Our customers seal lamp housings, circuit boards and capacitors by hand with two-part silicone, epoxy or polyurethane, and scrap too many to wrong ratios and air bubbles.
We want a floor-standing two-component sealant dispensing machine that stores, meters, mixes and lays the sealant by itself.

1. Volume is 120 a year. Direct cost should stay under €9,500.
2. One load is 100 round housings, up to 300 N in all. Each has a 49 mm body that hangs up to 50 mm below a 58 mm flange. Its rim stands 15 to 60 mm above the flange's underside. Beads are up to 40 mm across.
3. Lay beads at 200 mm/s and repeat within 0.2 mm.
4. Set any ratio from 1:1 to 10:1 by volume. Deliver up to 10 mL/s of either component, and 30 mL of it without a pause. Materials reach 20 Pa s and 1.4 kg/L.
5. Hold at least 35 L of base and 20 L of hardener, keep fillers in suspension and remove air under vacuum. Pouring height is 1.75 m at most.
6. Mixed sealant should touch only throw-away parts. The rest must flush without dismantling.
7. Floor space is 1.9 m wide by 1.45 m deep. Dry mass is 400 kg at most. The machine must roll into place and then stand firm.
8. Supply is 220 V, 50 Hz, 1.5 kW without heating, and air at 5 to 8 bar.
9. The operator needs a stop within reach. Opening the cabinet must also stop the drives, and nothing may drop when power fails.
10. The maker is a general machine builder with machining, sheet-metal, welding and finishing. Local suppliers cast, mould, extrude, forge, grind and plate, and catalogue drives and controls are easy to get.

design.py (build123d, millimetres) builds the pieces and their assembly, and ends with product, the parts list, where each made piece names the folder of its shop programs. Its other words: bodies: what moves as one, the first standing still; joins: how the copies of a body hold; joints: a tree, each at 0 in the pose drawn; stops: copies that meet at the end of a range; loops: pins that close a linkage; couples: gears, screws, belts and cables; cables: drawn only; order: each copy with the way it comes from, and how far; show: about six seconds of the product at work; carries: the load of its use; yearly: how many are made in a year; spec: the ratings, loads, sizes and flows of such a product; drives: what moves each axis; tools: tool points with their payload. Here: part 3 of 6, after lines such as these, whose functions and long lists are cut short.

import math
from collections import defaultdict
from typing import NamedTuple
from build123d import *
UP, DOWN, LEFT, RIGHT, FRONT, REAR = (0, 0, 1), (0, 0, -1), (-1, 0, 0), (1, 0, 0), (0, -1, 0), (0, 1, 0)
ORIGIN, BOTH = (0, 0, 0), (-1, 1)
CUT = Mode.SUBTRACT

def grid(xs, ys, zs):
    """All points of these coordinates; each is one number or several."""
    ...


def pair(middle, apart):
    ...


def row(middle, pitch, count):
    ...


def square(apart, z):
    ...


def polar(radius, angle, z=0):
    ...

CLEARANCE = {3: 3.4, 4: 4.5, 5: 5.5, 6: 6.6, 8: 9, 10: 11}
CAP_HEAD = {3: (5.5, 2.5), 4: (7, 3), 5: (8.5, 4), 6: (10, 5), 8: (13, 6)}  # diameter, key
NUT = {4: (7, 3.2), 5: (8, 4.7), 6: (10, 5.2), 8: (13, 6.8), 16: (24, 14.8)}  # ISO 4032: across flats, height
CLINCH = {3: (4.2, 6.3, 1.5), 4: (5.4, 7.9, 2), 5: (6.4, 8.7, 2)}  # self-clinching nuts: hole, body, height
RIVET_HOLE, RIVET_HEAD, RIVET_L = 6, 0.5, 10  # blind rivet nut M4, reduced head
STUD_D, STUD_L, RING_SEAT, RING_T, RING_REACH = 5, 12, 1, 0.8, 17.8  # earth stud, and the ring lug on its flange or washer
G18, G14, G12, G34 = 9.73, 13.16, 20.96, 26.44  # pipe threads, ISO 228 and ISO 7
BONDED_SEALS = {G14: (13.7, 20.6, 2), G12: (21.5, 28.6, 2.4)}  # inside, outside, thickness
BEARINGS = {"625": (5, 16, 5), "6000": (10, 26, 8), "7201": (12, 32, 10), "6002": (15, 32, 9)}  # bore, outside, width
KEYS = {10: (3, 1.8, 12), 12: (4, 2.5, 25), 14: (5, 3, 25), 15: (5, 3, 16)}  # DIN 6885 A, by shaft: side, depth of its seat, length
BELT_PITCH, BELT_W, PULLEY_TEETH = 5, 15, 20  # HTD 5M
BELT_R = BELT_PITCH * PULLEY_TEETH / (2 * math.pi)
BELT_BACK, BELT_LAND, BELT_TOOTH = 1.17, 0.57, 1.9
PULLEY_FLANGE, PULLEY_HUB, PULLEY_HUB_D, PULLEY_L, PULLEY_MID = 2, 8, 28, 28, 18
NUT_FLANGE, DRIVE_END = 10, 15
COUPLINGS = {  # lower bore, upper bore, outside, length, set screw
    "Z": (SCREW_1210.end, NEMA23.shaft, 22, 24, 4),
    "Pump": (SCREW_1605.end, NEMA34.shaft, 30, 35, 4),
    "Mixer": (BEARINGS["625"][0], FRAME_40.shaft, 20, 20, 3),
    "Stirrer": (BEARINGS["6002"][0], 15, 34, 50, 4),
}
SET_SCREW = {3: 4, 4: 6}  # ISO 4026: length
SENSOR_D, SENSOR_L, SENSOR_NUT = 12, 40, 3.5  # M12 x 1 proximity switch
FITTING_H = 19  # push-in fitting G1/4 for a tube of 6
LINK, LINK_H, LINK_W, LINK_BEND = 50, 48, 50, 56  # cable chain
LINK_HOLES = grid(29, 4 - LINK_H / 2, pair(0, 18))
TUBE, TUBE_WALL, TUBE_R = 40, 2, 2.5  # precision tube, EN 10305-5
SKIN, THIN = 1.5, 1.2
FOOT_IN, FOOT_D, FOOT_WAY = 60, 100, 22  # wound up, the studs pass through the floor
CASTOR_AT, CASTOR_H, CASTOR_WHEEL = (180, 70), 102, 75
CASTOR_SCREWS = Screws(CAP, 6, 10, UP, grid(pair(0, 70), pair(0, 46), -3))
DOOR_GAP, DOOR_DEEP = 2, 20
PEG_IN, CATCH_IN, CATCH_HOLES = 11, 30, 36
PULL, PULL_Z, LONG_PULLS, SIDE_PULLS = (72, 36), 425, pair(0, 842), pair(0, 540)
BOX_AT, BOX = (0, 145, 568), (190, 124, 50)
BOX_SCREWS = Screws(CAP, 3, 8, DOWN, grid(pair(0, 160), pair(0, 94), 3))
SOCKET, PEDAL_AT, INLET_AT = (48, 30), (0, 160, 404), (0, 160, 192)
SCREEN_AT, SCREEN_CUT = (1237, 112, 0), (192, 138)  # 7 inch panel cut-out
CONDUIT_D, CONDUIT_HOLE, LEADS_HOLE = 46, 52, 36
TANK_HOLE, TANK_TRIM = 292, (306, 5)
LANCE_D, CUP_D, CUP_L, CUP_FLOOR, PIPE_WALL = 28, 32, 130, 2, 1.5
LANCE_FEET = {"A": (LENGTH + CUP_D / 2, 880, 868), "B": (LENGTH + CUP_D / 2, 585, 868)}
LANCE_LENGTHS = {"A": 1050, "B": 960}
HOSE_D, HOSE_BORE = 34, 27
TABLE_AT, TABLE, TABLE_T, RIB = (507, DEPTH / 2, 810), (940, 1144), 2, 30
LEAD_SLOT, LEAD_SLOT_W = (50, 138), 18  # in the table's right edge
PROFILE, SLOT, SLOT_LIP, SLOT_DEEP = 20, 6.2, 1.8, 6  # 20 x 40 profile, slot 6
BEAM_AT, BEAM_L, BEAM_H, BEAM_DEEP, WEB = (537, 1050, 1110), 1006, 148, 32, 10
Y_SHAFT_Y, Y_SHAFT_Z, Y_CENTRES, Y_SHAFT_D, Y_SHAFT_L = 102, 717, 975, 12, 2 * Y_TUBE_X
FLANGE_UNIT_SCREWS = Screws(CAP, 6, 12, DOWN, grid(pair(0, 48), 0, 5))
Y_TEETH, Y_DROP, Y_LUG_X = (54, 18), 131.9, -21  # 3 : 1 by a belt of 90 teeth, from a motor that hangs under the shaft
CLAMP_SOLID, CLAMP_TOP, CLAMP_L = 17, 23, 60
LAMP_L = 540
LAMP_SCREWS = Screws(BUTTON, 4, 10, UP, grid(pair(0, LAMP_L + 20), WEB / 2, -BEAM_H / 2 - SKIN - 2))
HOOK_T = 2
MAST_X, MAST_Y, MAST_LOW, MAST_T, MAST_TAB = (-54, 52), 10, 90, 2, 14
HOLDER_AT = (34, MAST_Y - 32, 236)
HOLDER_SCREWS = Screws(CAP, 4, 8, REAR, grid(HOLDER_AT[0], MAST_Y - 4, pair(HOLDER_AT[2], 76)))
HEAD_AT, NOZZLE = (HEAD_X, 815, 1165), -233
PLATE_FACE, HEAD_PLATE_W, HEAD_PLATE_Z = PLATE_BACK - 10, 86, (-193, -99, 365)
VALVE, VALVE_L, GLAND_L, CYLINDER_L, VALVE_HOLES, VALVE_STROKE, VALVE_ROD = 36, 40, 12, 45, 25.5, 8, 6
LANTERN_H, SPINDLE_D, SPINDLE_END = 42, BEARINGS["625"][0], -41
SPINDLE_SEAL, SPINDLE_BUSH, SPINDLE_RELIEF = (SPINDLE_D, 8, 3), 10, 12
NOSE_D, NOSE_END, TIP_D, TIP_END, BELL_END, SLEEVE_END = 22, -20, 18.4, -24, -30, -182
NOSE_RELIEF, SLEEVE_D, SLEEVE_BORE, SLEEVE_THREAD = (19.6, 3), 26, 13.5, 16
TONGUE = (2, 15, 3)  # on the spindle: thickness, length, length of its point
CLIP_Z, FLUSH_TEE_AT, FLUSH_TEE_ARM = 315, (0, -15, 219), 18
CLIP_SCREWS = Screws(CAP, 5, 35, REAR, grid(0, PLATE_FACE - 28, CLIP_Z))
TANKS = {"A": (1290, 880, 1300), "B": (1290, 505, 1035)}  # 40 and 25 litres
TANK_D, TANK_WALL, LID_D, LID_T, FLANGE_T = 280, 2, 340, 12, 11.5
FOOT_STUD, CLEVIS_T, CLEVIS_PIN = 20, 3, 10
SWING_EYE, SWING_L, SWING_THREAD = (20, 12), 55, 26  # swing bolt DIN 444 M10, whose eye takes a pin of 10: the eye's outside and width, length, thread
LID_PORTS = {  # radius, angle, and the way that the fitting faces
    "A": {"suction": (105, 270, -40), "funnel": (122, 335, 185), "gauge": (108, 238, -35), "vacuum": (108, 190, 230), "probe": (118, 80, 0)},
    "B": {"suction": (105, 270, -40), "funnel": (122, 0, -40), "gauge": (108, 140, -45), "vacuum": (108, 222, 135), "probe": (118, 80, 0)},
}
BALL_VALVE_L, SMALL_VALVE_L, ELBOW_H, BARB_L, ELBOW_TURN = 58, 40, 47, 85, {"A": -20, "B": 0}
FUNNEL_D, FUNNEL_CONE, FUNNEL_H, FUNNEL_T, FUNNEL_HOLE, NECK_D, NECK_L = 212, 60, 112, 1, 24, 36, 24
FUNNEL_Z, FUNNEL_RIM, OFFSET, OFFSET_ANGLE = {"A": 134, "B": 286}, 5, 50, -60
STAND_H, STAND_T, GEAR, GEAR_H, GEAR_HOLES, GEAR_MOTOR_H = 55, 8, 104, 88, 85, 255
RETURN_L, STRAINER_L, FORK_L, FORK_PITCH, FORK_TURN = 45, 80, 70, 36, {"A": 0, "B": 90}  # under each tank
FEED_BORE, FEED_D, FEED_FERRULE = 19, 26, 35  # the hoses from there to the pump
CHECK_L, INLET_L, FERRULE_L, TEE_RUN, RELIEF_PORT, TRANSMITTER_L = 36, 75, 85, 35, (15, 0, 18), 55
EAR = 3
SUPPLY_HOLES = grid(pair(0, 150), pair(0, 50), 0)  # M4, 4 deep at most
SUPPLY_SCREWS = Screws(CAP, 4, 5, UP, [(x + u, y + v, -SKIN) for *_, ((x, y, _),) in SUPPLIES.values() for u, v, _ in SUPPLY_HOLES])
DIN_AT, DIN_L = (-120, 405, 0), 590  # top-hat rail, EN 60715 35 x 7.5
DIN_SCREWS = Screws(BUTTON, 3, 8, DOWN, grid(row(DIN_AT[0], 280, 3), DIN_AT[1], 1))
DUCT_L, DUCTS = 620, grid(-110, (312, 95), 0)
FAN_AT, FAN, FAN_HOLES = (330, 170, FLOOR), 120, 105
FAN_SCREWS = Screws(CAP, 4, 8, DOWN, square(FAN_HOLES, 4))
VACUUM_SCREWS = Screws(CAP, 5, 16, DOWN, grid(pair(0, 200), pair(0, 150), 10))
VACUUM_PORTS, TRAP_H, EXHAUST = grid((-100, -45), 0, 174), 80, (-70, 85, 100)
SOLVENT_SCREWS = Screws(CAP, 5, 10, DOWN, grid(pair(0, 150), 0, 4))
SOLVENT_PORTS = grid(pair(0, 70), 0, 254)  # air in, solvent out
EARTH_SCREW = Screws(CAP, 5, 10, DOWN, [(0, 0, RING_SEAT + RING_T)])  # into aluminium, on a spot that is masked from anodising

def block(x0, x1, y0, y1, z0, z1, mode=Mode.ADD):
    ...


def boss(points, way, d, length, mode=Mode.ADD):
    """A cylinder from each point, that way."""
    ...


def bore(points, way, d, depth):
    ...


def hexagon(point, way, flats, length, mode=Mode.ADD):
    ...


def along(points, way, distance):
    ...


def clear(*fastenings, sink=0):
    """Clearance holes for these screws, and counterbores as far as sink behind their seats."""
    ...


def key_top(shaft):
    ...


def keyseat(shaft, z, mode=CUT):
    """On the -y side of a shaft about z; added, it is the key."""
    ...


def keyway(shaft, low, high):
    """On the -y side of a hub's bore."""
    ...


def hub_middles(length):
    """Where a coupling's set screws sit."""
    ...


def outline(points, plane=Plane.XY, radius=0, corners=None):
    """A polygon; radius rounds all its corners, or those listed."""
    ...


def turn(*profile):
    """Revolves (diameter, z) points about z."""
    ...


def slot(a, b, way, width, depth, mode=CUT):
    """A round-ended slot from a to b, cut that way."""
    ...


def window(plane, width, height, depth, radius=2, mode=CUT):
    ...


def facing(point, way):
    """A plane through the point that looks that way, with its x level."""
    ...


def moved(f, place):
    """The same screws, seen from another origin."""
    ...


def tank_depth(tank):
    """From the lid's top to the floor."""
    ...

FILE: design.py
def make_lip_seal(d, outside, width):
    """The lip points down. As drawn it is free: rod and seat squeeze it."""
    lip, rim = d - 0.14 * (outside - d), outside + 0.04 * (outside - d)
    with BuildPart() as seal:
        turn((rim, 0), (rim, width), (d + 1, width), (lip, 0.3 * width), (lip, 0.1 * width), (d + 1.5, 0), (d + 2.5, 0.55 * width), (outside - 2, 0.55 * width), (outside - 2, 0))
    return seal.part


def make_spindle_seal():
    """A PTFE jacket round a spring, open toward the pressure below. As drawn it is free: the spindle spreads its lip."""
    d, outside, width = SPINDLE_SEAL
    lip, rim = d - 0.3, outside + 0.06
    with BuildPart() as seal:
        turn((rim, 0), (rim, width), (d + 0.1, width), (lip, 0.4 * width), (lip, 0), (d + 0.8, 0), (d + 0.8, 0.6 * width), (outside - 0.8, 0.6 * width), (outside - 0.8, 0))
    return seal.part


def rail_section(g, play):
    w, waist, h = g.width / 2 + play, 0.36 * g.width + play, g.high
    half = [(w, -play), (w, 0.45 * h), (waist, 0.58 * h), (waist, 0.68 * h), (w, 0.8 * h), (w, h + play)]
    return outline(half + [(-y, z) for y, z in half[::-1]], Plane.YZ)


def make_rail(g, length):
    with BuildPart() as rail:
        extrude(rail_section(g, 0), amount=length / 2, both=True)
        with Locations(*grid(row(0, g.pitch, round(length / g.pitch)), 0, g.high)):
            CounterBoreHole(CLEARANCE[g.screw] / 2, CAP_HEAD[g.screw][0] / 2 + 0.4, g.sink)
    return rail.part

def make_runner(g):
    with BuildPart() as runner:
        block(*pair(0, 0.66 * g.block_l), *pair(0, g.block_w), g.gap, g.top)
        block(*pair(0, g.block_l), *pair(0, g.block_w - 1), g.gap, g.top - 1)  # end caps with wipers
        extrude(rail_section(g, 0.1), amount=g.block_l, both=True, mode=CUT)
        bore(grid(pair(0, g.along), pair(0, g.across), g.top), DOWN, g.thread, g.deep)
    return runner.part


def make_motor(m, brake=0):
    """The flange lies on z = 0, the shaft points up, the plug to -y."""
    holes = grid(pair(0, m.holes), pair(0, m.holes), 0)
    with BuildPart() as motor:
        block(*pair(0, m.side), *pair(0, m.side), -m.length, 0)
        chamfer(motor.edges().filter_by(Axis.Z), 0.07 * m.side)
        if m.flange:
            for x, y, _ in holes:  # room for the screws' heads
                block(x - math.copysign(m.hole, x), 2 * x, y - math.copysign(m.hole, y), 2 * y, -m.length, -m.flange, CUT)
        bore(holes, DOWN, m.hole, m.flange or 5)
        boss((0, 0, 0), UP, m.pilot, 1.6)
        if brake:
            boss((0, 0, -m.length), DOWN, m.side - 12, brake)
        block(-8, 8, -m.side / 2 - 6, -m.side / 2, 4 - m.length, 14 - m.length)  # keyed plug
        bore((0, 0, 2), DOWN, m.shaft + 0.1, m.length - 6)
    return motor.part


def make_motor_shaft(m):
    end = 8.05 - m.length
    with BuildPart() as shaft:
        turn((0, end), (m.shaft - 1, end), (m.shaft, end + 0.5), (m.shaft, m.reach - 0.5), (m.shaft - 1, m.reach), (0, m.reach))
        if m.shaft in KEYS:
            keyseat(m.shaft, m.reach - 15, Mode.ADD)
    return shaft.part


def make_coupling(lower, upper, outside, length, grub):
    with BuildPart() as coupling:
        boss((0, 0, 0), UP, outside, length)
        for d, low in ((lower, 0), (upper, length / 2)):
            bore((0, 0, low), UP, d, length / 2)
            if d in KEYS:
                keyway(d, low, low + length / 2)
        for k, z in enumerate(row(length / 2, 0.1 * length, 3)):
            block(-outside, outside, 0, outside * (-1) ** k, z - 0.3, z + 0.3, CUT)
        bore(grid(0, 0, hub_middles(length)), FRONT, grub, outside)
    return coupling.part


def pitch_radius(teeth):
    return BELT_R * teeth / PULLEY_TEETH


def toothed_rim(z, teeth=PULLEY_TEETH):
    """The teeth of a pulley between its flanges, from z up."""
    tip, wide = 2 * (pitch_radius(teeth) - BELT_LAND) - 0.04, PULLEY_L - PULLEY_HUB
    boss((0, 0, z), UP, tip, wide)
    with PolarLocations(tip / 2, teeth, start_angle=90):
        with Locations((0, 0, z + wide / 2)):
            Box(2 * BELT_TOOTH + 0.6, 3.25, wide, mode=CUT)
    boss(grid(0, 0, (z, z + wide - 1.5)), UP, 2 * round(pitch_radius(teeth) + PULLEY_FLANGE), 1.5)


def make_pulley(shaft, teeth=PULLEY_TEETH):
    with BuildPart() as pulley:
        toothed_rim(PULLEY_HUB, teeth)
        boss((0, 0, 0), UP, PULLEY_HUB_D, PULLEY_HUB)
        Hole(shaft / 2)
        keyway(shaft, 0, PULLEY_L)
        bore((0, 0, PULLEY_HUB / 2), FRONT, 4, PULLEY_HUB_D)
    return pulley.part


def make_idler():
    with BuildPart() as idler:
        toothed_rim(0)
        Hole(7.05)
    return idler.part


def make_idler_sleeve():
    """The inner rings of the idler's two bearings, with their spacers."""
    wide = PULLEY_L - PULLEY_HUB
    with BuildPart() as sleeve:
        turn((8.2, -1), (17, -1), (17, -0.4), (14, -0.4), (14, wide + 0.4), (17, wide + 0.4), (17, wide + 1), (8.2, wide + 1))
    return sleeve.part


def make_belt(centres, teeth=(PULLEY_TEETH, PULLEY_TEETH)):
    """Round two pulleys at x = 0 and x = centres, teeth inward."""
    # The long ones are cut from open belting, and their ends meet in the clamp, six teeth each; drawn closed
    near, far = (pitch_radius(n) for n in teeth)
    leave = math.acos((far - near) / centres)
    wrap, run = near * leave, centres * math.sin(leave)
    half = wrap + run + far * (math.pi - leave)
    count = round(2 * half / BELT_PITCH)

    def point(s, out):
        """So far along the pitch line from the near pulley's crown, and so far outside it."""
        s = (s + half) % (2 * half) - half
        angle = min(abs(s), wrap) / near + max(abs(s) - wrap - run, 0) / far
        share = min(max(abs(s) - wrap, 0) / run, 1)
        r = near + share * (far - near) + out
        return share * centres - r * math.cos(angle), math.copysign(r * math.sin(angle), s)

    tooth = [(-1.5, -BELT_LAND), (-0.8, -BELT_LAND - BELT_TOOTH), (0.8, -BELT_LAND - BELT_TOOTH), (1.5, -BELT_LAND)]
    inside = [point(k * 2 * half / count + u, out) for k in range(count) for u, out in tooth]
    with BuildPart() as belt:
        with BuildLine(mode=Mode.PRIVATE) as back:
            for marks in ((-wrap, 0, wrap), (wrap + run, half, -wrap - run)):
                ThreePointArc(*[point(s, BELT_BACK) for s in marks])
            for side in BOTH:
                Line(point(side * wrap, BELT_BACK), point(side * (wrap + run), BELT_BACK))
        section = Face(back.wire(), [Wire.make_polygon(inside)])
        extrude(section.moved(Location((0, 0, -BELT_W / 2))), amount=BELT_W, dir=UP, clean=False)
    return belt.part


def make_belt_clamp():
    """The belt runs along x and is pushed in from +y; z = 0 passes through the pulleys' axes."""
    edge = -BELT_W / 2 - 0.2
    with BuildPart() as clamp:
        block(*pair(0, CLAMP_L), -CLAMP_SOLID, BELT_W / 2 + 1, 0, CLAMP_TOP)
        block(-CLAMP_L, CLAMP_L, edge, BELT_W, BELT_R - BELT_LAND, BELT_R + BELT_BACK, CUT)
        with Locations(*grid(row(0, BELT_PITCH, CLAMP_L // BELT_PITCH + 1), edge + BELT_W, BELT_R - BELT_LAND - 1)):
            Box(3.1, 2 * BELT_W, 2, mode=CUT)
        bore(grid(pair(0, 24), -CLAMP_SOLID, 6.5), REAR, 4, 11)
        bore(grid(pair(0, 12), -12.5, CLAMP_TOP), DOWN, 4, 11)
    return clamp.part


def make_flange_unit():
    with BuildPart() as housing:
        with BuildSketch():
            SlotCenterToCenter(48, 15)
            Circle(19)
        extrude(amount=5)
        boss((0, 0, 0), UP, 34, 12)
        Hole(9.05)
        clear(FLANGE_UNIT_SCREWS)
    return housing.part


def make_flange_insert():
    with BuildPart() as insert:
        turn((Y_SHAFT_D, 0.5), (18, 0.5), (18, 12.1), (20, 12.1), (20, 19), (Y_SHAFT_D, 19))
        bore((0, 0, 15.5), FRONT, 4, 10)
    return insert.part


def make_ball_screw(b):
    journal, top = BEARINGS[b.bearing][0], b.journal + DRIVE_END
    with BuildPart() as screw:
        turn((0, -b.thread), (b.d - 2, -b.thread), (b.d, 1 - b.thread), (b.d, 0), (journal, 0), (journal, b.journal), (b.end, b.journal), (b.end, top - 0.5), (b.end - 1, top), (0, top))
        if b.end in KEYS:
            keyseat(b.end, top - DRIVE_END / 2)
    return screw.part


def make_ball_nut(b):
    with BuildPart() as nut:
        boss((0, 0, 0), UP, b.flange, NUT_FLANGE)
        block(-b.flange, b.flange, *pair(0, b.flats), 0, NUT_FLANGE, Mode.INTERSECT)
        boss((0, 0, 0), DOWN, b.nut_d, b.nut_l)
        Hole(b.d / 2)
        bore(square(b.circle / math.sqrt(2), 0), UP, CLEARANCE[b.screw], NUT_FLANGE)
    return nut.part


def make_sensor():
    """Its face is at the origin and looks down."""
    with BuildPart() as sensor:
        turn((0, 0), (10, 0), (10, 3), (SENSOR_D, 3), (SENSOR_D, SENSOR_L - 5), (9, SENSOR_L - 5), (9, SENSOR_L), (0, SENSOR_L))
    return sensor.part


def make_link(end=False):
    """Its inner ears lie at the origin and its outer ears one pitch along x. An end link has a floor with two holes."""
    r, web = LINK_H / 2, pair(LINK / 2, 12)
    with BuildPart() as link:
        for s in BOTH:
            outer, inner = s * LINK_W / 2, s * (LINK_W / 2 - 5)
            block(*web, -r, r, inner, outer)
            bore((0, 0, outer), (0, 0, -s), LINK_H + 1, 2.6)
            bore((LINK, 0, inner), (0, 0, s), LINK_H + 1, 2.6)
            for x, z, way in ((0, inner, s), (LINK, outer, -s)):
                boss((x, 0, z), (0, 0, way), LINK_H, 2.4)
                block(x, LINK / 2, -r, r, z, z + 2.4 * way)
        for y in [2 - r] if end else pair(0, LINK_H - 4):
            block(*pair(LINK / 2, 18 if end else 12), y - 2, y + 2, *pair(0, LINK_W - 10.4))
            block(*web, y - 2, y + 2, *pair(0, LINK_W - 8))
        bore(grid((0, LINK), 0, -LINK_W / 2), UP, 14, LINK_W)
        if end:
            bore(LINK_HOLES, FRONT, CLEARANCE[3], 4)
    return link.part


def make_link_pins():
    with BuildPart() as pins:
        boss(grid(0, 0, (-LINK_W / 2, LINK_W / 2 - 5)), UP, 13.9, 5)
    return pins.part


# ---------------------------------------------------------------- Bought: cabinet fittings and controls
def make_foot():
    with BuildPart() as foot:
        turn((0, 0), (FOOT_D, 0), (FOOT_D, 4), (0.7 * FOOT_D, 13), (30, 22), (16, 22), (16, 148), (14, 150), (0, 150))
        hexagon((0, 0, 20), UP, 24, 14)
    return foot.part


def make_castor_fork():
    """The plate's top is at the origin; the wheel trails toward -y."""
    axle = (-26, CASTOR_WHEEL / 2 - CASTOR_H)
    with BuildPart() as fork:
        window(Plane.XY.offset(-3), 88, 64, 3, 8, Mode.ADD)
        clear(CASTOR_SCREWS)
        boss((0, 0, -3), DOWN, 52, 15)
        cheek = [(18, -16), (-18, -16), (axle[0] - 11, axle[1] - 3), (axle[0], axle[1] - 11), (axle[0] + 12, axle[1] - 3)]
        for x in (-18, 15):
            extrude(outline(cheek, Plane.YZ.offset(x)), amount=3, dir=RIGHT)
        boss((-25, *axle), RIGHT, 8, 50)
        for x in (-23, 18):
            hexagon((x, *axle), RIGHT, 13, 5)
    return fork.part


def make_castor_wheel():
    with BuildPart() as wheel:
        boss((-14, -26, CASTOR_WHEEL / 2 - CASTOR_H), RIGHT, CASTOR_WHEEL, 28)
        fillet(wheel.edges().filter_by(GeomType.CIRCLE), 6)
        bore((-14, -26, CASTOR_WHEEL / 2 - CASTOR_H), RIGHT, 8.1, 28)
    return wheel.part


def make_catch():
    """Under the rivet nuts of a lintel whose outside is at y = 0."""
    with BuildPart() as catch:
        block(*pair(0, CATCH_HOLES + 12), DOOR_DEEP + 2, TUBE - 2, -3, 0)
        block(-12, 12, DOOR_DEEP + 2, TUBE - 2, -18, 0)
        block(-12, 12, THIN, TUBE - 2, -18, -7)
        bore(grid(pair(0, CATCH_HOLES), CATCH_IN, 0), DOWN, CLEARANCE[4], 3)
    return catch.part


def snap_in(width, height, depth, sheet, rim, proud):
    """The body of a fitting that snaps into a cut-out: its rim lies on z = 0, its barbs behind the sheet."""
    window(Plane.XY, width + 2 * rim, height + 2 * rim, proud, 3, Mode.ADD)
    window(Plane.XY, width - 0.3, height - 0.3, -depth, 2, Mode.ADD)
    for s in BOTH:
        extrude(outline([(s * (width / 2 - 1), -sheet), (s * (width / 2 + 0.5), -sheet), (s * (width / 2 - 1), -sheet - 8)], Plane.XZ), amount=5, both=True)


def make_pull(sheet=SKIN):
    with BuildPart() as pull:
        snap_in(*PULL, 14, sheet, 3, 2)
        window(Plane.XY.offset(-12.5), PULL[0] - 3, PULL[1] - 3, 15, 1)
        block(*pair(0, PULL[0]), 4, PULL[1] / 2, 0, 2)  # the finger grip
        for x in pair(0, PULL[0] + 1):
            block(*pair(x, 4), *pair(0, PULL[1] + 4), 2, 4)
    return pull.part


def make_socket_insert():
    with BuildPart() as socket:
        snap_in(*SOCKET, 26, SKIN, 5, 3)
        window(Plane.XY.offset(-14), 25, 17, 20)
    return socket.part


def make_plug():
    with BuildPart() as plug:
        window(Plane.XY.offset(-14), 25.06, 17.06, 18, mode=Mode.ADD)  # tight in its socket
        window(Plane.XY.offset(4), 30, 22, 22, 5, Mode.ADD)
        boss((0, 0, 26), UP, 14, 18)
    return plug.part


def make_box_base():
    with BuildPart() as base:
        window(Plane.XY, BOX[0], BOX[1], 14, 8, Mode.ADD)
        window(Plane.XY.offset(3), BOX[0] - 8, BOX[1] - 8, 14, 5)
        clear(BOX_SCREWS)
        Hole(14)
    return base.part


def make_box_lid():
    with BuildPart() as lid:
        window(Plane.XY.offset(14), BOX[0] + 4, BOX[1], BOX[2] - 14, 14, Mode.ADD)
        fillet(lid.edges().group_by(Axis.Z)[-1], 9)
        window(Plane.XY.offset(14), BOX[0] - 4, BOX[1] - 8, BOX[2] - 18, 11)
        block(*pair(70, 12), BOX[1] / 2 - 6, BOX[1], 14, 28, CUT)  # the way out for a lead
    return lid.part


def make_box_gear():
    """A two-pole breaker and a service socket."""
    with BuildPart() as gear:
        block(-66, -30, -40, 40, 3, 28)
        block(-66, -30, -22, 22, 28, 37)
        block(-63, -33, -2, 6, 37, 44)
        window(Plane.XY.shift_origin((38, 0, 0)).offset(3), 66, 72, 24, 4, Mode.ADD)
        bore((38, 0, 27), DOWN, 38, 14)
    return gear.part


def make_grommet(hole, sheet=SKIN):
    with BuildPart() as grommet:
        turn((hole - 6, 3), (hole + 6, 3), (hole + 8, 0), (hole, 0), (hole, -sheet), (hole + 1.4, -sheet), (hole - 1, -sheet - 4), (hole - 6, -sheet - 4))
    return grommet.part


def make_tank_trim():
    """It closes the deck round the tall tank, so that nothing spilt runs into the cabinet."""
    (outside, high), inside = TANK_TRIM, TANK_D + 2 * TANK_WALL - 1
    with BuildPart() as trim:
        turn((inside, 0), (inside, high), (TANK_HOLE, high), (outside, 1), (outside, 0), (TANK_HOLE + 0.6, 0), (TANK_HOLE + 0.6, -SKIN - 2), (TANK_HOLE - 4, -SKIN - 2), (TANK_HOLE - 4, 0))
    return trim.part


def make_screen():
    with BuildPart() as screen:
        snap_in(*SCREEN_CUT, 30, SKIN, 7, 6)
        chamfer(screen.edges().group_by(Axis.Z)[-1], 2)
        block(*pair(0, 155), *pair(0, 87), 4, 6, CUT)
        block(-40, 40, -30, -10, -38, -30)  # supply and data plugs
    return screen.part


def make_screen_glass():
    with BuildPart() as glass:
        block(*pair(0, 155), *pair(0, 87), 4, 5.5)
    return glass.part


def make_button(top=8):
    """A 22 mm device with its contact block."""
    with BuildPart() as button:
        turn((0, -42), (18, -42), (18, -16), (22, -16), (22, 0), (29, 0), (29, top - 2), (26, top), (21, top), (21, top - 3), (0, top - 3))
    return button.part


def make_button_cap():
    with BuildPart() as cap:
        turn((0, 5), (21, 5), (21, 10), (18, 11), (0, 11))
    return cap.part


def make_mushroom():
    with BuildPart() as cap:
        turn((0, 5), (21, 5), (21, 18), (40, 22), (40, 30), (32, 35), (0, 37))
    return cap.part


def make_beacon():
    with BuildPart() as beacon:
        turn((0, -16), (22, -16), (22, 0), (34, 0), (34, 5), (18, 9), (18, 145), (30, 145), (34, 170), (50, 172), (50, 241), (0, 241))
    return beacon.part


def make_beacon_lens():
    with BuildPart() as lens:
        turn((0, 241), (50, 241), (50, 303), (0, 303))
    return lens.part


def make_beacon_cap():
    with BuildPart() as cap:
        turn((0, 303), (50, 303), (50, 312), (44, 315), (0, 315))
    return cap.part


def make_lamp():
    with BuildPart() as lamp:
        block(*pair(0, LAMP_L + 36), -8, 8, -2, 0)
        block(*pair(0, LAMP_L), -10, 10, -14, 0)
        boss((-LAMP_L / 2, 0, -16), RIGHT, 19, LAMP_L)
        bore(grid([x for x, _, _ in LAMP_SCREWS.seats], 0, 0), DOWN, CLEARANCE[4], 2)
    return lamp.part


def make_corner_bracket():
    with BuildPart() as bracket:
        extrude(outline([(0, 0), (0, 20), (-3, 20), (-28, 3), (-28, 0)], Plane.XZ), amount=9, both=True)
        block(-30, -3, -6, 6, 3, 30, CUT)
        bore((-18, 0, 0), UP, CLEARANCE[5], 3)
        bore((0, 0, PROFILE / 2), LEFT, CLEARANCE[5], 3)
    return bracket.part


def make_slot_nut():
    """The profile's face is at z = 0, and its slot runs along x."""
    half = [(2.9, -0.6), (2.9, -SLOT_LIP), (5, -SLOT_LIP), (5, -3.2), (3.2, -5)]
    with BuildPart() as nut:
        extrude(outline(half + [(-y, z) for y, z in half[::-1]], Plane.YZ), amount=5, both=True)
        Hole(2.5)
    return nut.part


def make_clinch_nut(d):
    hole, body, high = CLINCH[d]
    with BuildPart() as nut:
        turn((d, -0.9), (hole, -0.9), (hole, 0), (body, 0), (body, high), (d, high))
    return nut.part


def make_rivet_nut():
    with BuildPart() as nut:  # setting folds its neck to a collar behind the wall; drawn straight
        turn((4.7, RIVET_HEAD), (6.9, RIVET_HEAD), (6.9, 0), (RIVET_HOLE, 0), (RIVET_HOLE, -RIVET_L), (4, -RIVET_L), (4, 4.5 - RIVET_L), (4.7, 4.5 - RIVET_L))
    return nut.part


def make_weld_stud():
    with BuildPart() as stud:
        turn((0, 0), (6.5, 0), (6.5, RING_SEAT), (4.5, RING_SEAT), (4.5, 2), (STUD_D, 2), (STUD_D, STUD_L - 0.5), (STUD_D - 1, STUD_L), (0, STUD_L))
    return stud.part


def make_clinch_stud():
    with BuildPart() as stud:
        turn((0, 0), (STUD_D, 0), (STUD_D, STUD_L - 0.6), (STUD_D - 1.2, STUD_L), (0, STUD_L))
    return stud.part


def make_ring_terminal():
    with BuildPart() as terminal:
        boss((0, 0, 0), UP, 9.5, RING_T)
        block(0, 8, -1.7, 1.7, 0, RING_T)
        boss((RING_REACH, 0, 2), LEFT, 4.9, 10.5)
        Hole(2.65)
    return terminal.part


def make_flange_nut():
    with BuildPart() as nut:
        turn((0, 0), (11.8, 0), (11.8, 1), (7.8, 1.8), (0, 1.8))
        hexagon((0, 0, 0), UP, NUT[5][0], 5)
        Hole(2.5)
    return nut.part


def make_edge_trim():
    """It lines the table's lead slot."""
    x, z = TABLE[0] / 2, -TABLE_T - RIB / 2
    with BuildPart() as trim:
        for start, width, depth in ((x + 1.5, LEAD_SLOT_W + 4, 1.5), (x, LEAD_SLOT_W, TABLE_T), (x - TABLE_T, LEAD_SLOT_W + 1.4, 1.5)):
            slot(*grid(start, LEAD_SLOT, z), LEFT, width, depth, Mode.ADD)
        slot(*grid(x + 2, LEAD_SLOT, z), LEFT, LEAD_SLOT_W - 3, 3 * TABLE_T)
    return trim.part


def make_unit(width, height, depth):
    """A driver or relay: a finned case on two ears, with a row of terminals."""
    with BuildPart() as unit:
        block(*pair(0, width), *pair(0, height), 0, depth - 10)
        block(-7, 7, *pair(0, height + 20), 0, EAR)
        bore(grid(0, pair(0, height + 10), 0), UP, CLEARANCE[3], EAR)
        block(-width / 2 + 2, -width / 2 + 14, *pair(0, 0.8 * height), depth - 10, depth)
        bore(grid(-width / 2 + 8, row(0, height / 9, 7), depth), DOWN, 4, 4)
        with Locations(*grid(row(8, (width - 20) / 4, 4), 0, depth - 10)):
            Box(2, 0.7 * height, 6, mode=CUT)
    return unit.part


def make_supply(width, height, depth):
    """A vented case, with covered terminals at its -x end and four threads in its base."""
    with BuildPart() as supply:
        block(*pair(0, width), *pair(0, height), 0, depth)
        bore(grid(-width / 2 + 8, row(0, height / 9, 9), depth), DOWN, 4, 4)
        with Locations(*grid(row(8, 12, 13), pair(0, 0.45 * height), depth)):
            Box(4, 0.35 * height, 4, mode=CUT)
        bore(SUPPLY_HOLES, UP, SUPPLY_SCREWS.d, 4)
    return supply.part


def make_din_rail():
    with BuildPart() as rail:
        half = [(12.5, 1), (12.5, 7.5), (17.5, 7.5), (17.5, 6.5), (13.5, 6.5), (13.5, 0)]
        extrude(outline(half + [(-y, z) for y, z in half[::-1]], Plane.YZ), amount=DIN_L / 2, both=True)
        clear(moved(DIN_SCREWS, Location(DIN_AT).inverse()))
    return rail.part


def make_din_unit(width, height, depth, _):
    with BuildPart() as unit:
        block(*pair(0, width), *pair(0, height), 7.5, 0.6 * depth)
        block(*pair(0, width), *pair(0, 0.5 * height), 7.5, depth)
        for s in BOTH:  # the clips that grip the rail
            extrude(outline([(s * 17.6, 7.5), (s * 17.6, 6.5), (s * 16.9, 6.5), (s * 18.5, 3.5), (s * 19.5, 3.5), (s * 19.5, 7.5)], Plane.YZ), amount=10, both=True)
        bore(grid(row(0, 10, width // 10 - 1), pair(0, 0.76 * height), 0.6 * depth), DOWN, 4.5, 4)
    return unit.part


def make_duct():
    with BuildPart() as duct:
        block(*pair(0, DUCT_L), -20, 20, 0, 40)
        block(*pair(0, DUCT_L), -18.5, 18.5, 1.5, 40, CUT)
        with Locations(*grid(row(0, 28, 21), 0, 26)):
            Box(10, 42, 30, mode=CUT)
        bore(grid(pair(0, DUCT_L - 60), 0, 0), UP, CLEARANCE[3], 2)
    return duct.part


def make_fan():
    with BuildPart() as fan:
        window(Plane.XY, FAN, FAN, 4, 6, Mode.ADD)
        boss((0, 0, 0), UP, FAN, 25)
        Hole(FAN / 2 - 2)
        boss((0, 0, 0), UP, 44, 24)
        for angle in (0, 90):
            with Locations(Location((0, 0, 1.5), angle)):
                Box(FAN - 2, 5, 3)
        with PolarLocations(37, 7):
            with Locations(Location((0, 0, 14), (35, 0, 0))):
                Box(36, 24, 1.5)
        clear(FAN_SCREWS)
    return fan.part


def make_regulator():
    """With filter bowl, gauge and pressure switch. It hangs on the back of the mounting plate."""
    with BuildPart() as regulator:
        block(-42, 42, -10, 10, -EAR, 0)
        block(-24, 24, -21, 21, -50, 0)
        boss((0, -21, -26), FRONT, 36, 76)
        boss((0, 21, -26), REAR, 32, 46)
        boss((0, 0, -50), DOWN, 42, 24)
        bore(grid(pair(0, 70), 0, 0), DOWN, CLEARANCE[3], EAR)
    return regulator.part


def make_manifold():
    with BuildPart() as manifold:
        block(-67, 67, -10, 10, -EAR, 0)
        block(-48, 48, -30, 30, -24, 0)
        for x in row(0, 23, 4):
            block(x - 10, x + 10, -35, 35, -52, -24)
            block(x - 11, x + 11, 35, 67, -56, -26)
            boss(grid(x, pair(0, 18), -52), DOWN, 12, 16)
        bore(grid(pair(0, 120), 0, 0), DOWN, CLEARANCE[3], EAR)
    return manifold.part


def make_vacuum_pump():
    with BuildPart() as pump:
        boss([(x, y, 0) for x, y, _ in VACUUM_SCREWS.seats], UP, 24, 7)  # rubber mounts
        window(Plane.XY.offset(7), 230, 176, 3, 10, Mode.ADD)
        block(-80, 60, -40, 40, 10, 40)
        boss((-10, 0, 92), RIGHT, 118, 150)
        window(facing((-130, 0, 92), RIGHT), 110, 130, 120, 16, Mode.ADD)
        block(20, 90, -30, 30, 140, 172)
        boss(along(VACUUM_PORTS, DOWN, 17), UP, 26, 17)
        bore(VACUUM_PORTS, DOWN, G14, 14)
        boss(EXHAUST, FRONT, 14, 35)
        clear(VACUUM_SCREWS)
    return pump.part


def make_vacuum_trap():
    with BuildPart() as trap:
        turn((6, -10), (G14, -10), (G14, 0), (44, 0), (48, 4), (48, TRAP_H - 18), (40, TRAP_H - 14), (9, TRAP_H - 14), (9, TRAP_H), (4, TRAP_H), (4, TRAP_H - 18), (42, TRAP_H - 20), (42, 5), (6, 5))
    return trap.part


def make_lead_bush():
    with BuildPart() as bush:
        turn((9, -HOOK_T), (SENSOR_D + 0.5, -HOOK_T), (SENSOR_D + 0.5, 0), (16, 0), (15, 2), (9, 2))
    return bush.part


def make_solvent_tank():
    with BuildPart() as tank:
        turn((0, 0), (170, 0), (170, 4), (120, 4), (120, 215), (132, 215), (132, 228), (0, 228), (0, 224), (116, 224), (116, 8), (0, 8))
        boss(SOLVENT_PORTS, DOWN, 20, 26)
        bore(SOLVENT_PORTS, DOWN, G14, 14)
        boss((0, 40, 228), UP, 14, 34)  # relief valve
        clear(SOLVENT_SCREWS)
    return tank.part


# ---------------------------------------------------------------- Bought: tank fittings, hoses and head
def make_o_ring(inside, cord):
    """Drawn round: its groove squeezes it."""
    with BuildPart() as ring:
        Torus((inside + cord) / 2, cord / 2)
    return ring.part


def make_tube_fitting():
    with BuildPart() as fitting:
        turn((4.5, -7), (G14, -7), (G14, 0), (11.8, 0), (11.8, FITTING_H - 2.5), (10, FITTING_H - 2.5), (10, FITTING_H), (6.2, FITTING_H), (6.2, 2), (4.5, 2))
        hexagon((0, 0, 0), UP, 16, 5.5)
        bore((0, 0, 0), UP, 4.5, 2)
        bore((0, 0, 2), UP, 6.2, FITTING_H)
    return fitting.part


def make_flush_tee():
    """The loop's two halves plug into its run, and the flushing tube into its branch."""
    with BuildPart() as tee:
        boss((-FLUSH_TEE_ARM, 0, 0), RIGHT, 12, 2 * FLUSH_TEE_ARM)
        boss(ORIGIN, UP, 11, FLUSH_TEE_ARM)
        boss((0, 0, 8), UP, 14, FLUSH_TEE_ARM - 8)
        bore((-FLUSH_TEE_ARM, 0, 0), RIGHT, 6.2, 2 * FLUSH_TEE_ARM)
        bore(ORIGIN, UP, 8.2, FLUSH_TEE_ARM)
    return tee.part


def make_swing_bolt():
    eye, wide = SWING_EYE
    with BuildPart() as bolt:
        boss((0, -wide / 2, 0), REAR, eye, wide)
        boss((0, 0, 0), UP, 10, SWING_L)
        bore((0, -wide / 2, 0), REAR, CLEVIS_PIN + 0.1, wide)
    return bolt.part


def make_eye_nut():
    with BuildPart() as nut:
        turn((0, 0), (25, 0), (25, 5), (18, 12), (0, 12))
        with Locations(Location((0, 0, 27), (0, 90, 0))):
            Torus(17.5, 4.8)
        bore((0, 0, 0), UP, 10, 16)
    return nut.part


def make_ball_valve(thread=G34, length=BALL_VALVE_L):
    """Male below, female above; the stem points to -y."""
    with BuildPart() as valve:
        boss((0, 0, 0), DOWN, thread, 11)
        for z in (0, 0.76 * length):
            hexagon((0, 0, z), UP, 1.22 * thread, 0.24 * length)
        boss((0, 0, 0.24 * length), UP, 1.42 * thread, 0.52 * length)
        boss((0, 0, length / 2), FRONT, 0.5 * thread, thread)
        block(*pair(0, thread / 4), -thread - 2.5, -thread, *pair(length / 2, thread / 4))  # the lever's square, and its nut
        hexagon((0, -thread - 2.5, length / 2), FRONT, 0.42 * thread, 3)
        Hole(0.34 * thread)
        bore((0, 0, length), DOWN, thread, 14)
    return valve.part


def make_valve_lever(thread=G34, length=BALL_VALVE_L, reach=105):
    with BuildPart() as lever:
        slot_plane = facing((reach / 2 - thread / 4, -thread, length / 2), FRONT)
        window(slot_plane, reach, 0.5 * thread, 2.5, 3, Mode.ADD)
        window(slot_plane.shift_origin(slot_plane.origin + Vector(0.2 * reach, 0, 0)), 0.6 * reach + 2, 0.72 * thread, 6, 4, Mode.ADD)
        block(*pair(0, thread / 4), -thread - 2.5, -thread, *pair(length / 2, thread / 4), CUT)
    return lever.part


def make_suction_elbow():
    with BuildPart() as elbow:
        boss((0, 0, -13), UP, G34, 13)
        boss((0, 0, 0), UP, 33, ELBOW_H)
        with Locations((0, 0, ELBOW_H)):
            Sphere(17.5)
        boss((0, 0, ELBOW_H), RIGHT, 33, 34)
        hexagon((34, 0, ELBOW_H), RIGHT, 34, 12)
        boss((0, 0, ELBOW_H), RIGHT, LANCE_D, BARB_L)
        bore((0, 0, -13), UP, 20, ELBOW_H + 18)
        bore((0, 0, ELBOW_H), RIGHT, 19, BARB_L)
    return elbow.part


def make_nipple(tank):
    """From the funnel's valve up to its socket: straight on the sunk tank, an S-union on the tall one."""
    top, aside = FUNNEL_Z[tank] - FUNNEL_T - NECK_L - BALL_VALVE_L, OFFSET * (tank == "A")
    with BuildPart() as nipple:
        for d, mode in ((G34, Mode.ADD), (20, CUT)):
            boss((0, 0, -13), UP, d, 17, mode)
            boss((aside, 0, top - 4), UP, d, 17, mode)
            with BuildSketch(Plane.XY.offset(4), mode=Mode.PRIVATE) as section:
                Circle(d / 2)
            extrude(section.sketch, amount=math.hypot(aside, top - 8), dir=(aside, 0, top - 8), mode=mode)
    return nipple.part


def make_return_tee():
    """Male below, female above; the relief valve's hose comes in along x."""
    with BuildPart() as tee:
        boss((0, 0, 0), DOWN, G34, 13)
        hexagon((0, 0, 0), UP, 32, RETURN_L)
        boss((0, 0, RETURN_L / 2), RIGHT, 16, 50)
        Hole(FEED_BORE / 2)
        bore((0, 0, RETURN_L), DOWN, G34, 14)
        bore((0, 0, RETURN_L / 2), RIGHT, 6, 50)
    return tee.part


def make_strainer():
    """It hangs from its male thread, and ends in a female one."""
    with BuildPart() as strainer:
        turn((0, 13), (G34, 13), (G34, 0), (36, 0), (36, -STRAINER_L), (0, -STRAINER_L))
        boss((0, 0, -22), (1, 0, -1), 30, 62)
        hexagon((43, 0, -65), (1, 0, -1), 24, 10)
        bore((0, 0, 13), DOWN, FEED_BORE + 1, STRAINER_L)
        bore((0, 0, -STRAINER_L), UP, G34, 14)
    return strainer.part


def make_hose_fork():
    """Its thread points down, and its two crimped ferrules up."""
    tails = grid(pair(0, FORK_PITCH), 0, 6)
    with BuildPart() as fork:
        boss((0, 0, 0), DOWN, G34, 13)
        hexagon((0, 0, 0), UP, 32, 6)
        slot(*tails, UP, FEED_D + 4, FORK_L - FEED_FERRULE - 6, Mode.ADD)
        boss(tails, UP, FEED_D + 4, FORK_L - 6)
        bore((0, 0, -13), UP, FEED_BORE + 1, 25)
        slot(*along(tails, UP, 4), UP, FEED_BORE, FEED_BORE)
        bore(along(tails, UP, 4), UP, FEED_BORE - 3, FORK_L)
    return fork.part


def make_gauge():
    with BuildPart() as gauge:
        boss((0, 0, 0), DOWN, G14, 11)
        hexagon((0, 0, 0), UP, 17, 14)
        boss((0, 11, 37), FRONT, 52, 24)
        bore((0, -13, 37), REAR, 46, 2)
        bore((0, 0, -11), UP, 3, 20)
    return gauge.part


def make_level_probe(tank):
    """Three floats on one stem, screwed into the lid from below."""
    end = 90 - tank_depth(tank)
    with BuildPart() as probe:
        boss((0, 0, -LID_T), UP, G14, LID_T + 4)
        hexagon((0, 0, -LID_T), DOWN, 19, 8)
        boss((0, 0, -LID_T), DOWN, 8, -LID_T - end)
        boss(grid(0, 0, (-45, -95, end + 36)), DOWN, 28, 28)
    return probe.part


def make_gear_motor():
    """Induction motor and gear head; the output points down from z = 0."""
    with BuildPart() as motor:
        window(Plane.XY, GEAR, GEAR, GEAR_H, 7, Mode.ADD)
        window(Plane.XY.offset(GEAR_H - 12), GEAR + 2, GEAR + 2, 1, 7)  # the seam between gear head and motor
        window(Plane.XY.offset(GEAR_H - 12), GEAR - 2, GEAR - 2, 1, 6, Mode.ADD)
        boss((0, 0, 0), DOWN, 40, 3)
        boss((0, 0, GEAR_H), UP, 96, GEAR_MOTOR_H - GEAR_H - 40)
        with PolarLocations(48, 12, start_angle=0):
            with Locations((0, 0, (GEAR_H + GEAR_MOTOR_H) / 2 - 14)):
                Box(3, 4, GEAR_MOTOR_H - GEAR_H - 60)
        boss((0, 0, GEAR_MOTOR_H), DOWN, 106, 42)  # the fan's cowl
        fillet(motor.edges().group_by(Axis.Z)[-1], 6)
        with PolarLocations(32, 10):
            with Locations((0, 0, GEAR_MOTOR_H)):
                Box(30, 6, 4, mode=CUT)
        for angle in (15, 105, 195, 285):  # the cowl's screws
            boss(polar(52, angle, GEAR_MOTOR_H - 32), polar(1, angle), 7, 3)
        boss((0, -44, GEAR_H + 16), FRONT, 16, 14)  # cable gland
        bore(square(GEAR_HOLES, 0), UP, CLEARANCE[8], GEAR_H)
        bore((0, 0, -3), UP, 15.1, 33)
    return motor.part


def make_gear_shaft():
    with BuildPart() as shaft:
        turn((0, 30), (15, 30), (15, -37), (13, -38), (0, -38))
        keyseat(15, -24, Mode.ADD)
    return shaft.part


def hose_path(tank):
    """From the lid's elbow over to the parked lance: its start, its way out, its corners with their radii, and the lance's top."""
    port = Vector(TANKS[tank]) + Vector(polar(*LID_PORTS[tank]["suction"][:2], BALL_VALVE_L + ELBOW_H))
    out, top = Vector(polar(1, ELBOW_TURN[tank])), Vector(LANCE_FEET[tank]) + Vector(0, 0, LANCE_LENGTHS[tank])
    corners = {
        "A": [(port + out * 175, 70), ((1572, 765, 1345), 70), ((1572, 1005, 1330), 100), ((1548, 1010, 1680), 900), ((1536, 962, 1998), 42), (top + Vector(0, 0, 80), 42)],
        "B": [(port + out * 282, 55), ((1562, 480, 1450), 900), ((1548, 498, 1912), 44), (top + Vector(0, 0, 84), 44)],
    }[tank]
    return port + out * (BARB_L - 36), out, corners, top


def make_suction_hose(tank):
    start, out, corners, top = hose_path(tank)
    path, runs = [start, *[Vector(p) for p, _ in corners], top - Vector(0, 0, 75)], []
    with BuildPart() as hose:
        with BuildLine() as centre:
            for (before, corner, after), (_, radius) in zip(zip(path, path[1:], path[2:]), corners):
                u, v = (corner - before).normalized(), (after - corner).normalized()
                tangent = radius * math.tan(math.radians(u.get_angle(v) / 2))
                Line(runs[-1] if runs else start, corner - u * tangent)
                TangentArc(corner - u * tangent, corner + v * tangent, tangent=u)
                runs.append(corner + v * tangent)
            Line(runs[-1], path[-1])
        with BuildSketch(Plane(start, z_dir=out)):
            Circle(HOSE_D / 2)
            Circle(HOSE_BORE / 2, mode=CUT)
        sweep(path=centre.wire())
    return hose.part


def make_hose_clip():
    with BuildPart() as clip:
        boss((0, 0, -4.5), UP, HOSE_D + 1.6, 9)
        block(HOSE_D / 2, HOSE_D / 2 + 9, -8, 8, -5, 5)
        hexagon((HOSE_D / 2 + 5, -8, 0), FRONT, 7, 7)
        Hole(HOSE_D / 2)
    return clip.part


def make_check_valve(tube=False):
    """Male below; above, a female thread or the nut for a tube of 6."""
    with BuildPart() as valve:
        boss((0, 0, 0), DOWN, G14, 10)
        hexagon((0, 0, 0), UP, 19, CHECK_L - 14 * tube)
        hexagon((0, 0, 0), UP, 14, CHECK_L)
        Hole(3)
        if not tube:
            bore((0, 0, CHECK_L), DOWN, G14, 11)
    return valve.part


def make_inlet_check_valve():
    """Male below; above, the crimped ferrule of a feed hose."""
    with BuildPart() as valve:
        boss((0, 0, 0), DOWN, G12, 11)
        hexagon((0, 0, 0), UP, 27, INLET_L - FEED_FERRULE)
        boss((0, 0, INLET_L), DOWN, FEED_D + 4, FEED_FERRULE)
        Hole(7.5)
    return valve.part


def make_head_check_valve():
    with BuildPart() as valve:
        boss((0, 0, 0), DOWN, G18, 7)
        hexagon((0, 0, 0), UP, 14, CHECK_L - 14)
        hexagon((0, 0, 0), UP, 12, CHECK_L)
        Hole(1)
    return valve.part


def make_relief_valve():
    """Its thread points down, its gauge port along x and the return hose's ferrule along y; the knob on its spring cap bleeds the line."""
    half, _, level = RELIEF_PORT
    with BuildPart() as valve:
        boss((0, 0, 0), DOWN, G14, 9)
        hexagon((0, 0, 0), UP, 17, 5)
        block(-half, half, -half, half, 5, 32)
        boss((0, 0, 32), UP, 22, 26)
        hexagon((0, 0, 58), UP, 14, 8)
        boss((0, 0, level), REAR, 16, FERRULE_L - 30)
        bore((0, 0, -9), UP, 6, level + 12)
        bore((0, 0, level), RIGHT, 5, half)
        bore(RELIEF_PORT, LEFT, G14, 11)
        bore((0, 6, level), REAR, 5.5, FERRULE_L)
    return valve.part


def make_transmitter():
    with BuildPart() as transmitter:
        turn((0, -9), (G14, -9), (G14, 0), (18, 0), (18, 10), (22, 10), (22, TRANSMITTER_L - 12), (12, TRANSMITTER_L - 12), (12, TRANSMITTER_L), (0, TRANSMITTER_L))
        hexagon((0, 0, 0), UP, 22, 10)
        bore((0, 0, -9), UP, 3, 12)
    return transmitter.part


def make_hose_elbow(run=0):
    """Its thread points down; the crimped ferrule stands along y. A tee runs on upward to a female thread."""
    with BuildPart() as elbow:
        boss((0, 0, 0), DOWN, G14, 9)
        hexagon((0, 0, 0), UP, 17, 7)
        block(-9, 9, -9, 12, 7, 25)
        boss((0, 12, 16), REAR, 13, 40)
        for y in (18, 36):
            hexagon((0, y, 16), REAR, 19, 13)
        boss((0, 52, 16), REAR, 20, FERRULE_L - 52)
        if run:
            boss((0, 0, run), DOWN, 18, run - 25)
            bore((0, 0, run), DOWN, G14, 11)
        bore((0, 0, -9), UP, 6, 9 + (run or 18))
        bore((0, 0, 16), REAR, 5.5, FERRULE_L)
    return elbow.part


def make_air_cylinder():
    low = VALVE_L + GLAND_L
    with BuildPart() as cylinder:
        window(Plane.XY.offset(low), VALVE, VALVE, CYLINDER_L, 4, Mode.ADD)
        bore(square(VALVE_HOLES, low), UP, CLEARANCE[4], CYLINDER_L)
        boss(grid(0, -VALVE / 2, (low + 9, low + CYLINDER_L - 9)), FRONT, 10, 14)  # push-in fittings
        Hole(4.05)
    return cylinder.part

def make_air_piston():
    """The through rod, with the nuts that set its stroke."""
    low, top = VALVE_L + GLAND_L, VALVE_L + GLAND_L + CYLINDER_L + VALVE_STROKE
    with BuildPart() as rod:
        turn((4, low), (8, low), (8, top), (16, top), (16, top + 10), (12, top + 10), (12, top + 16), (6, top + 16), (6, top + 36), (0, top + 36), (0, low + 10), (4, low + 10))
    return rod.part


def make_mixing_tube():
    with BuildPart() as tube:
        outside = [(20.4, NOSE_END), (20.4, BELL_END), (13, BELL_END), (13, SLEEVE_END - 2), (8, SLEEVE_END - 14), (8, SLEEVE_END - 22), (5, SLEEVE_END - 24), (2.4, NOZZLE)]
        turn(*outside, (1.4, NOZZLE), (3.6, SLEEVE_END - 22), (4, SLEEVE_END - 12), (10.6, SLEEVE_END), (10.6, BELL_END + 1.5), (TIP_D, BELL_END + 1.5), (TIP_D, NOSE_END))
    return tube.part


def make_mixing_element():
    """Its fork has a V mouth and play on the spindle's tongue, so that it stays in its tube; its last vane runs on the tube's cone."""
    mouth, gap, play = SPINDLE_END + TONGUE[1] - 3, TONGUE[0] / 2 + 0.2, 0.1
    with BuildPart() as element:
        turn((0, SLEEVE_END), (10.6 - play, SLEEVE_END), (7.3 - play, SLEEVE_END - 6), (0, SLEEVE_END - 6))
        Box(1, SLEEVE_BORE, -2 * NOZZLE, mode=Mode.INTERSECT)
        turn((0, mouth), (8, mouth), (8, SPINDLE_END - 3), (3, SPINDLE_END - 5), (3, SLEEVE_END - 1), (0, SLEEVE_END - 1))
        half = [(gap, SPINDLE_END - play), (gap, mouth - 4), (3.6, mouth)]
        extrude(outline(half + [(-x, z) for x, z in half[::-1]], Plane.XZ), amount=5, both=True, mode=CUT)
        for k, z in enumerate(row((SPINDLE_END + SLEEVE_END) / 2 - 2.5, 11.5, 12)):  # left and right vanes in turn
            with Locations(Location((0, 0, z), 90 * k) * Location((0, 0, 0), (20 * (-1) ** k, 0, 0))):
                Box(9, 1, 10.5)
    return element.part


def make_hose_clamp():
    with BuildPart() as clamp:
        block(-40, 40, PLATE_FACE - 28, PLATE_FACE, *pair(CLIP_Z, 30))
        bore(grid(pair(0, 50), PLATE_FACE - 14, CLIP_Z - 15), UP, 22, 30)
        clear(CLIP_SCREWS)
    return clamp.part


def make_conduit_holder():
    x, y, z = HOLDER_AT
    with BuildPart() as holder:
        boss((x - 10, y, z), RIGHT, CONDUIT_D + 12, 20)
        block(x - 10, x + 10, y, MAST_Y, z - 14, z + 14)
        block(x - 10, x + 10, MAST_Y - 4, MAST_Y, z - 45, z + 45)
        bore((x - 10, y, z), RIGHT, CONDUIT_D, 20)
        clear(HOLDER_SCREWS)
    return holder.part


# ---------------------------------------------------------------- Assembly: each copy's place and body, in the order in which it goes in
# Set screws, lock nuts and all screws on the gantry, pumps and stirrers go in with medium threadlocker, and taper (R) pipe threads and those of the unpressurised side with thread sealant
places, bodies, joins, joints, couples, stops, drives, loops = defaultdict(list), {"frame": []}, [], [], [], [], [], []
HERE, FLIP = Location(), Location((0, 0, 0), (180, 0, 0))


def at(point, way):
    """The place whose z looks that way."""
    return Location(facing(point, way))


def against(way):
    return tuple(-v for v in way)


def join(how, first, *others):
    joins.extend([first, other, how] for other in others)


class Bench:
    """A list of assembly steps, with the origin and the body that they refer to."""

    def __init__(self, origin=HERE, body="frame", steps=None):
        self.origin, self.body, self.steps = origin if isinstance(origin, Location) else Location(origin), body, [] if steps is None else steps

    def to(self, origin=HERE, body=None):
        """The same steps, from another origin or for another body."""
        return Bench(self.origin * (origin if isinstance(origin, Location) else Location(origin)), body or self.body, self.steps)

    def aside(self, origin=HERE, body=None):
        """A sub-assembly."""
        return Bench(self.to(origin).origin, body or self.body)

    def point(self, p):
        return [round(v, 3) for v in (self.origin * Location(p)).position]

    def way(self, v):
        return [round(c, 5) for c in (self.origin * Location(v)).position - self.origin.position]

    def step(self, copies, way, travel, path=None, **words):
        coming = {} if "in_place" in words else {"path": [self.way(v) for v in path]} if path else {"from": self.way(way), "travel": travel}
        self.steps.append({"put": copies, **coming, **words})

    def copy(self, piece, spot, body=None):
        places[piece].append(self.origin * (spot if isinstance(spot, Location) else Location(spot)))
        bodies.setdefault(body or self.body, []).append(f"{piece}-{len(places[piece])}")
        return bodies[body or self.body][-1]

    def put(self, piece, spots=HERE, way=UP, travel=60, **words):
        """One copy, or a list of copies that don't touch."""
        copies = [self.copy(piece, spot) for spot in (spots if isinstance(spots, list) else [spots])]
        self.step(copies, way, travel, **words)
        return copies if isinstance(spots, list) else copies[0]

    def unit(self, parts, spot=HERE, way=UP, travel=60, **words):
        """The parts of one bought unit; a part that moves is (piece, body)."""
        copies = [self.copy(part, spot) if isinstance(part, str) else self.copy(part[0], spot, part[1]) for part in parts]
        self.step(copies, way, travel, **words)
        return copies

    def screw(self, *fastenings, deep=2):
        """deep: how far the screws come along their axis before they enter."""
        for f in fastenings:
            self.put(f"{f.kind} M{f.d}x{f.length}", [Location(Plane(p, z_dir=against(f.way))) for p in f.seats], against(f.way), f.length + deep)

    def set_screw(self, d, shaft, z, keyed=True):
        """Its tip bears on the key of a shaft that runs along z, or on the shaft itself."""
        radius = key_top(shaft) if keyed and shaft in KEYS else shaft / 2
        self.put(f"Set screw M{d}", at((0, -radius - SET_SCREW[d], z), FRONT), FRONT, 30)

    def tighten(self, coupling, hubs=(0, 1)):
        *bores, _, length, grub = COUPLINGS[coupling]
        for k in hubs:
            self.set_screw(grub, bores[k], hub_middles(length)[k])

    def key(self, shaft, z):
        side, _, length = KEYS[shaft]
        self.put(f"Key {side}x{side}x{length}", (0, 0, z), FRONT, 10)

    def dowels(self, dowel, points, way, holder, sunk=None):
        """Pressed into the holder that way, by half their length unless given."""
        (d, length), out = dowel, against(way)
        join("press", holder, *self.put(f"Dowel {d}x{length}", [at(p, out) for p in along(points, way, sunk or length / 2)], out, length))

    def fit(self, name, bench, way=UP, travel=60, **words):
        self.steps.append({"group": name, "steps": bench.steps})
        self.step([f"@{name}"], way, travel, **words)

    def sheet(self, piece, *nuts, way=UP):
        """A sheet piece with its clinch nuts pressed in; nuts: screws, and how far behind their seats the sheet's far face lies."""
        flat = self.aside()
        copy = flat.put(piece)
        for f, grip in nuts:
            join("press", copy, *flat.put(f"Clinch nut M{f.d}", [Location(Plane(p, z_dir=f.way)) for p in along(f.seats, f.way, grip)], f.way, 8))
        self.fit(piece.lower(), flat, way)
        return copy

    def rivet_nuts(self, tube, points, way):
        join("crimp", tube, *self.put("Rivet nut", [at(p, way) for p in points], way, RIVET_L + 2))

    def earth_stud(self, spot, sheet, welded=False):
        """Welded onto stainless steel; pressed into painted sheet, where it is masked. spot: in the cabinet."""
        stud = Bench(spot, self.body, self.steps)
        if welded:
            join("weld", sheet, stud.put("Weld stud", travel=20))
        else:
            join("press", sheet, stud.put("Clinch stud", (0, 0, -THIN), DOWN, 20))

    def earth_lead(self, spot, washer=True):
        stud = Bench(spot, self.body, self.steps)
        for piece, z in [("Washer M5", 0)] * washer + [("Ring terminal", RING_SEAT), ("Flange nut", RING_SEAT + RING_T)]:
            stud.put(piece, (0, 0, z), travel=20)

    def earth_screw(self, spot):
        lug = self.to(spot)
        lug.put("Washer M5", travel=20)
        lug.put("Ring terminal", (0, 0, RING_SEAT), travel=20)
        lug.screw(EARTH_SCREW)

    def sealed(self, port):
        """Lays a bonded seal on a port's flat, and gives the bench on top of it."""
        self.put("Large bonded seal" if port == G12 else "Small bonded seal", travel=20)
        return self.to((0, 0, BONDED_SEALS[port][2]))

    def end_stops(self, f):
        """Gives the sleeves."""
        sleeves = [self.unit(["Stop sleeve", "Stop core"], at(p, f.way), against(f.way))[0] for p in f.seats]
        self.screw(f)
        return sleeves

    def joint(self, name, kind, on, point, axis, span=None, **words):
        joints.append({"name": name, "type": kind, "on": on, "moves": name, "at": self.point(point), "axis": self.way(axis), **({"range": list(span)} if span else {}), **words})

    def bearing(self, size, spot, shaft, housing, turning):
        outer, inner = self.unit([f"Bearing {size} outer ring", (f"Bearing {size} inner ring", turning)], spot, UP, 110)
        join("press", outer, housing)
        join("press", inner, shaft)

    def ball_screw_head(self, b, spot, screw, housing, cap_screws, turning):
        """The bearing pair, its cap and the lock nut."""
        d, _, width = BEARINGS[b.bearing]
        for z in (0, width):
            self.to(spot).bearing(b.bearing, (0, 0, z), screw, housing, turning)
        self.to(spot).put("Bearing cap", (0, 0, 2 * width))
        self.screw(cap_screws)
        self.to(spot, turning).put(f"Lock nut M{d}", (0, 0, 2 * width))


Y_LUG = at((BEAM_AT[0] + Y_LUG_X, Y_SHAFT_Y, Y_SHAFT_Z), RIGHT)


def drive(joint, by, rated, peak, speed, **words):
    drives.append({"joint": joint, "by": by, "rated": rated, "peak": peak, "speed": speed, **words})
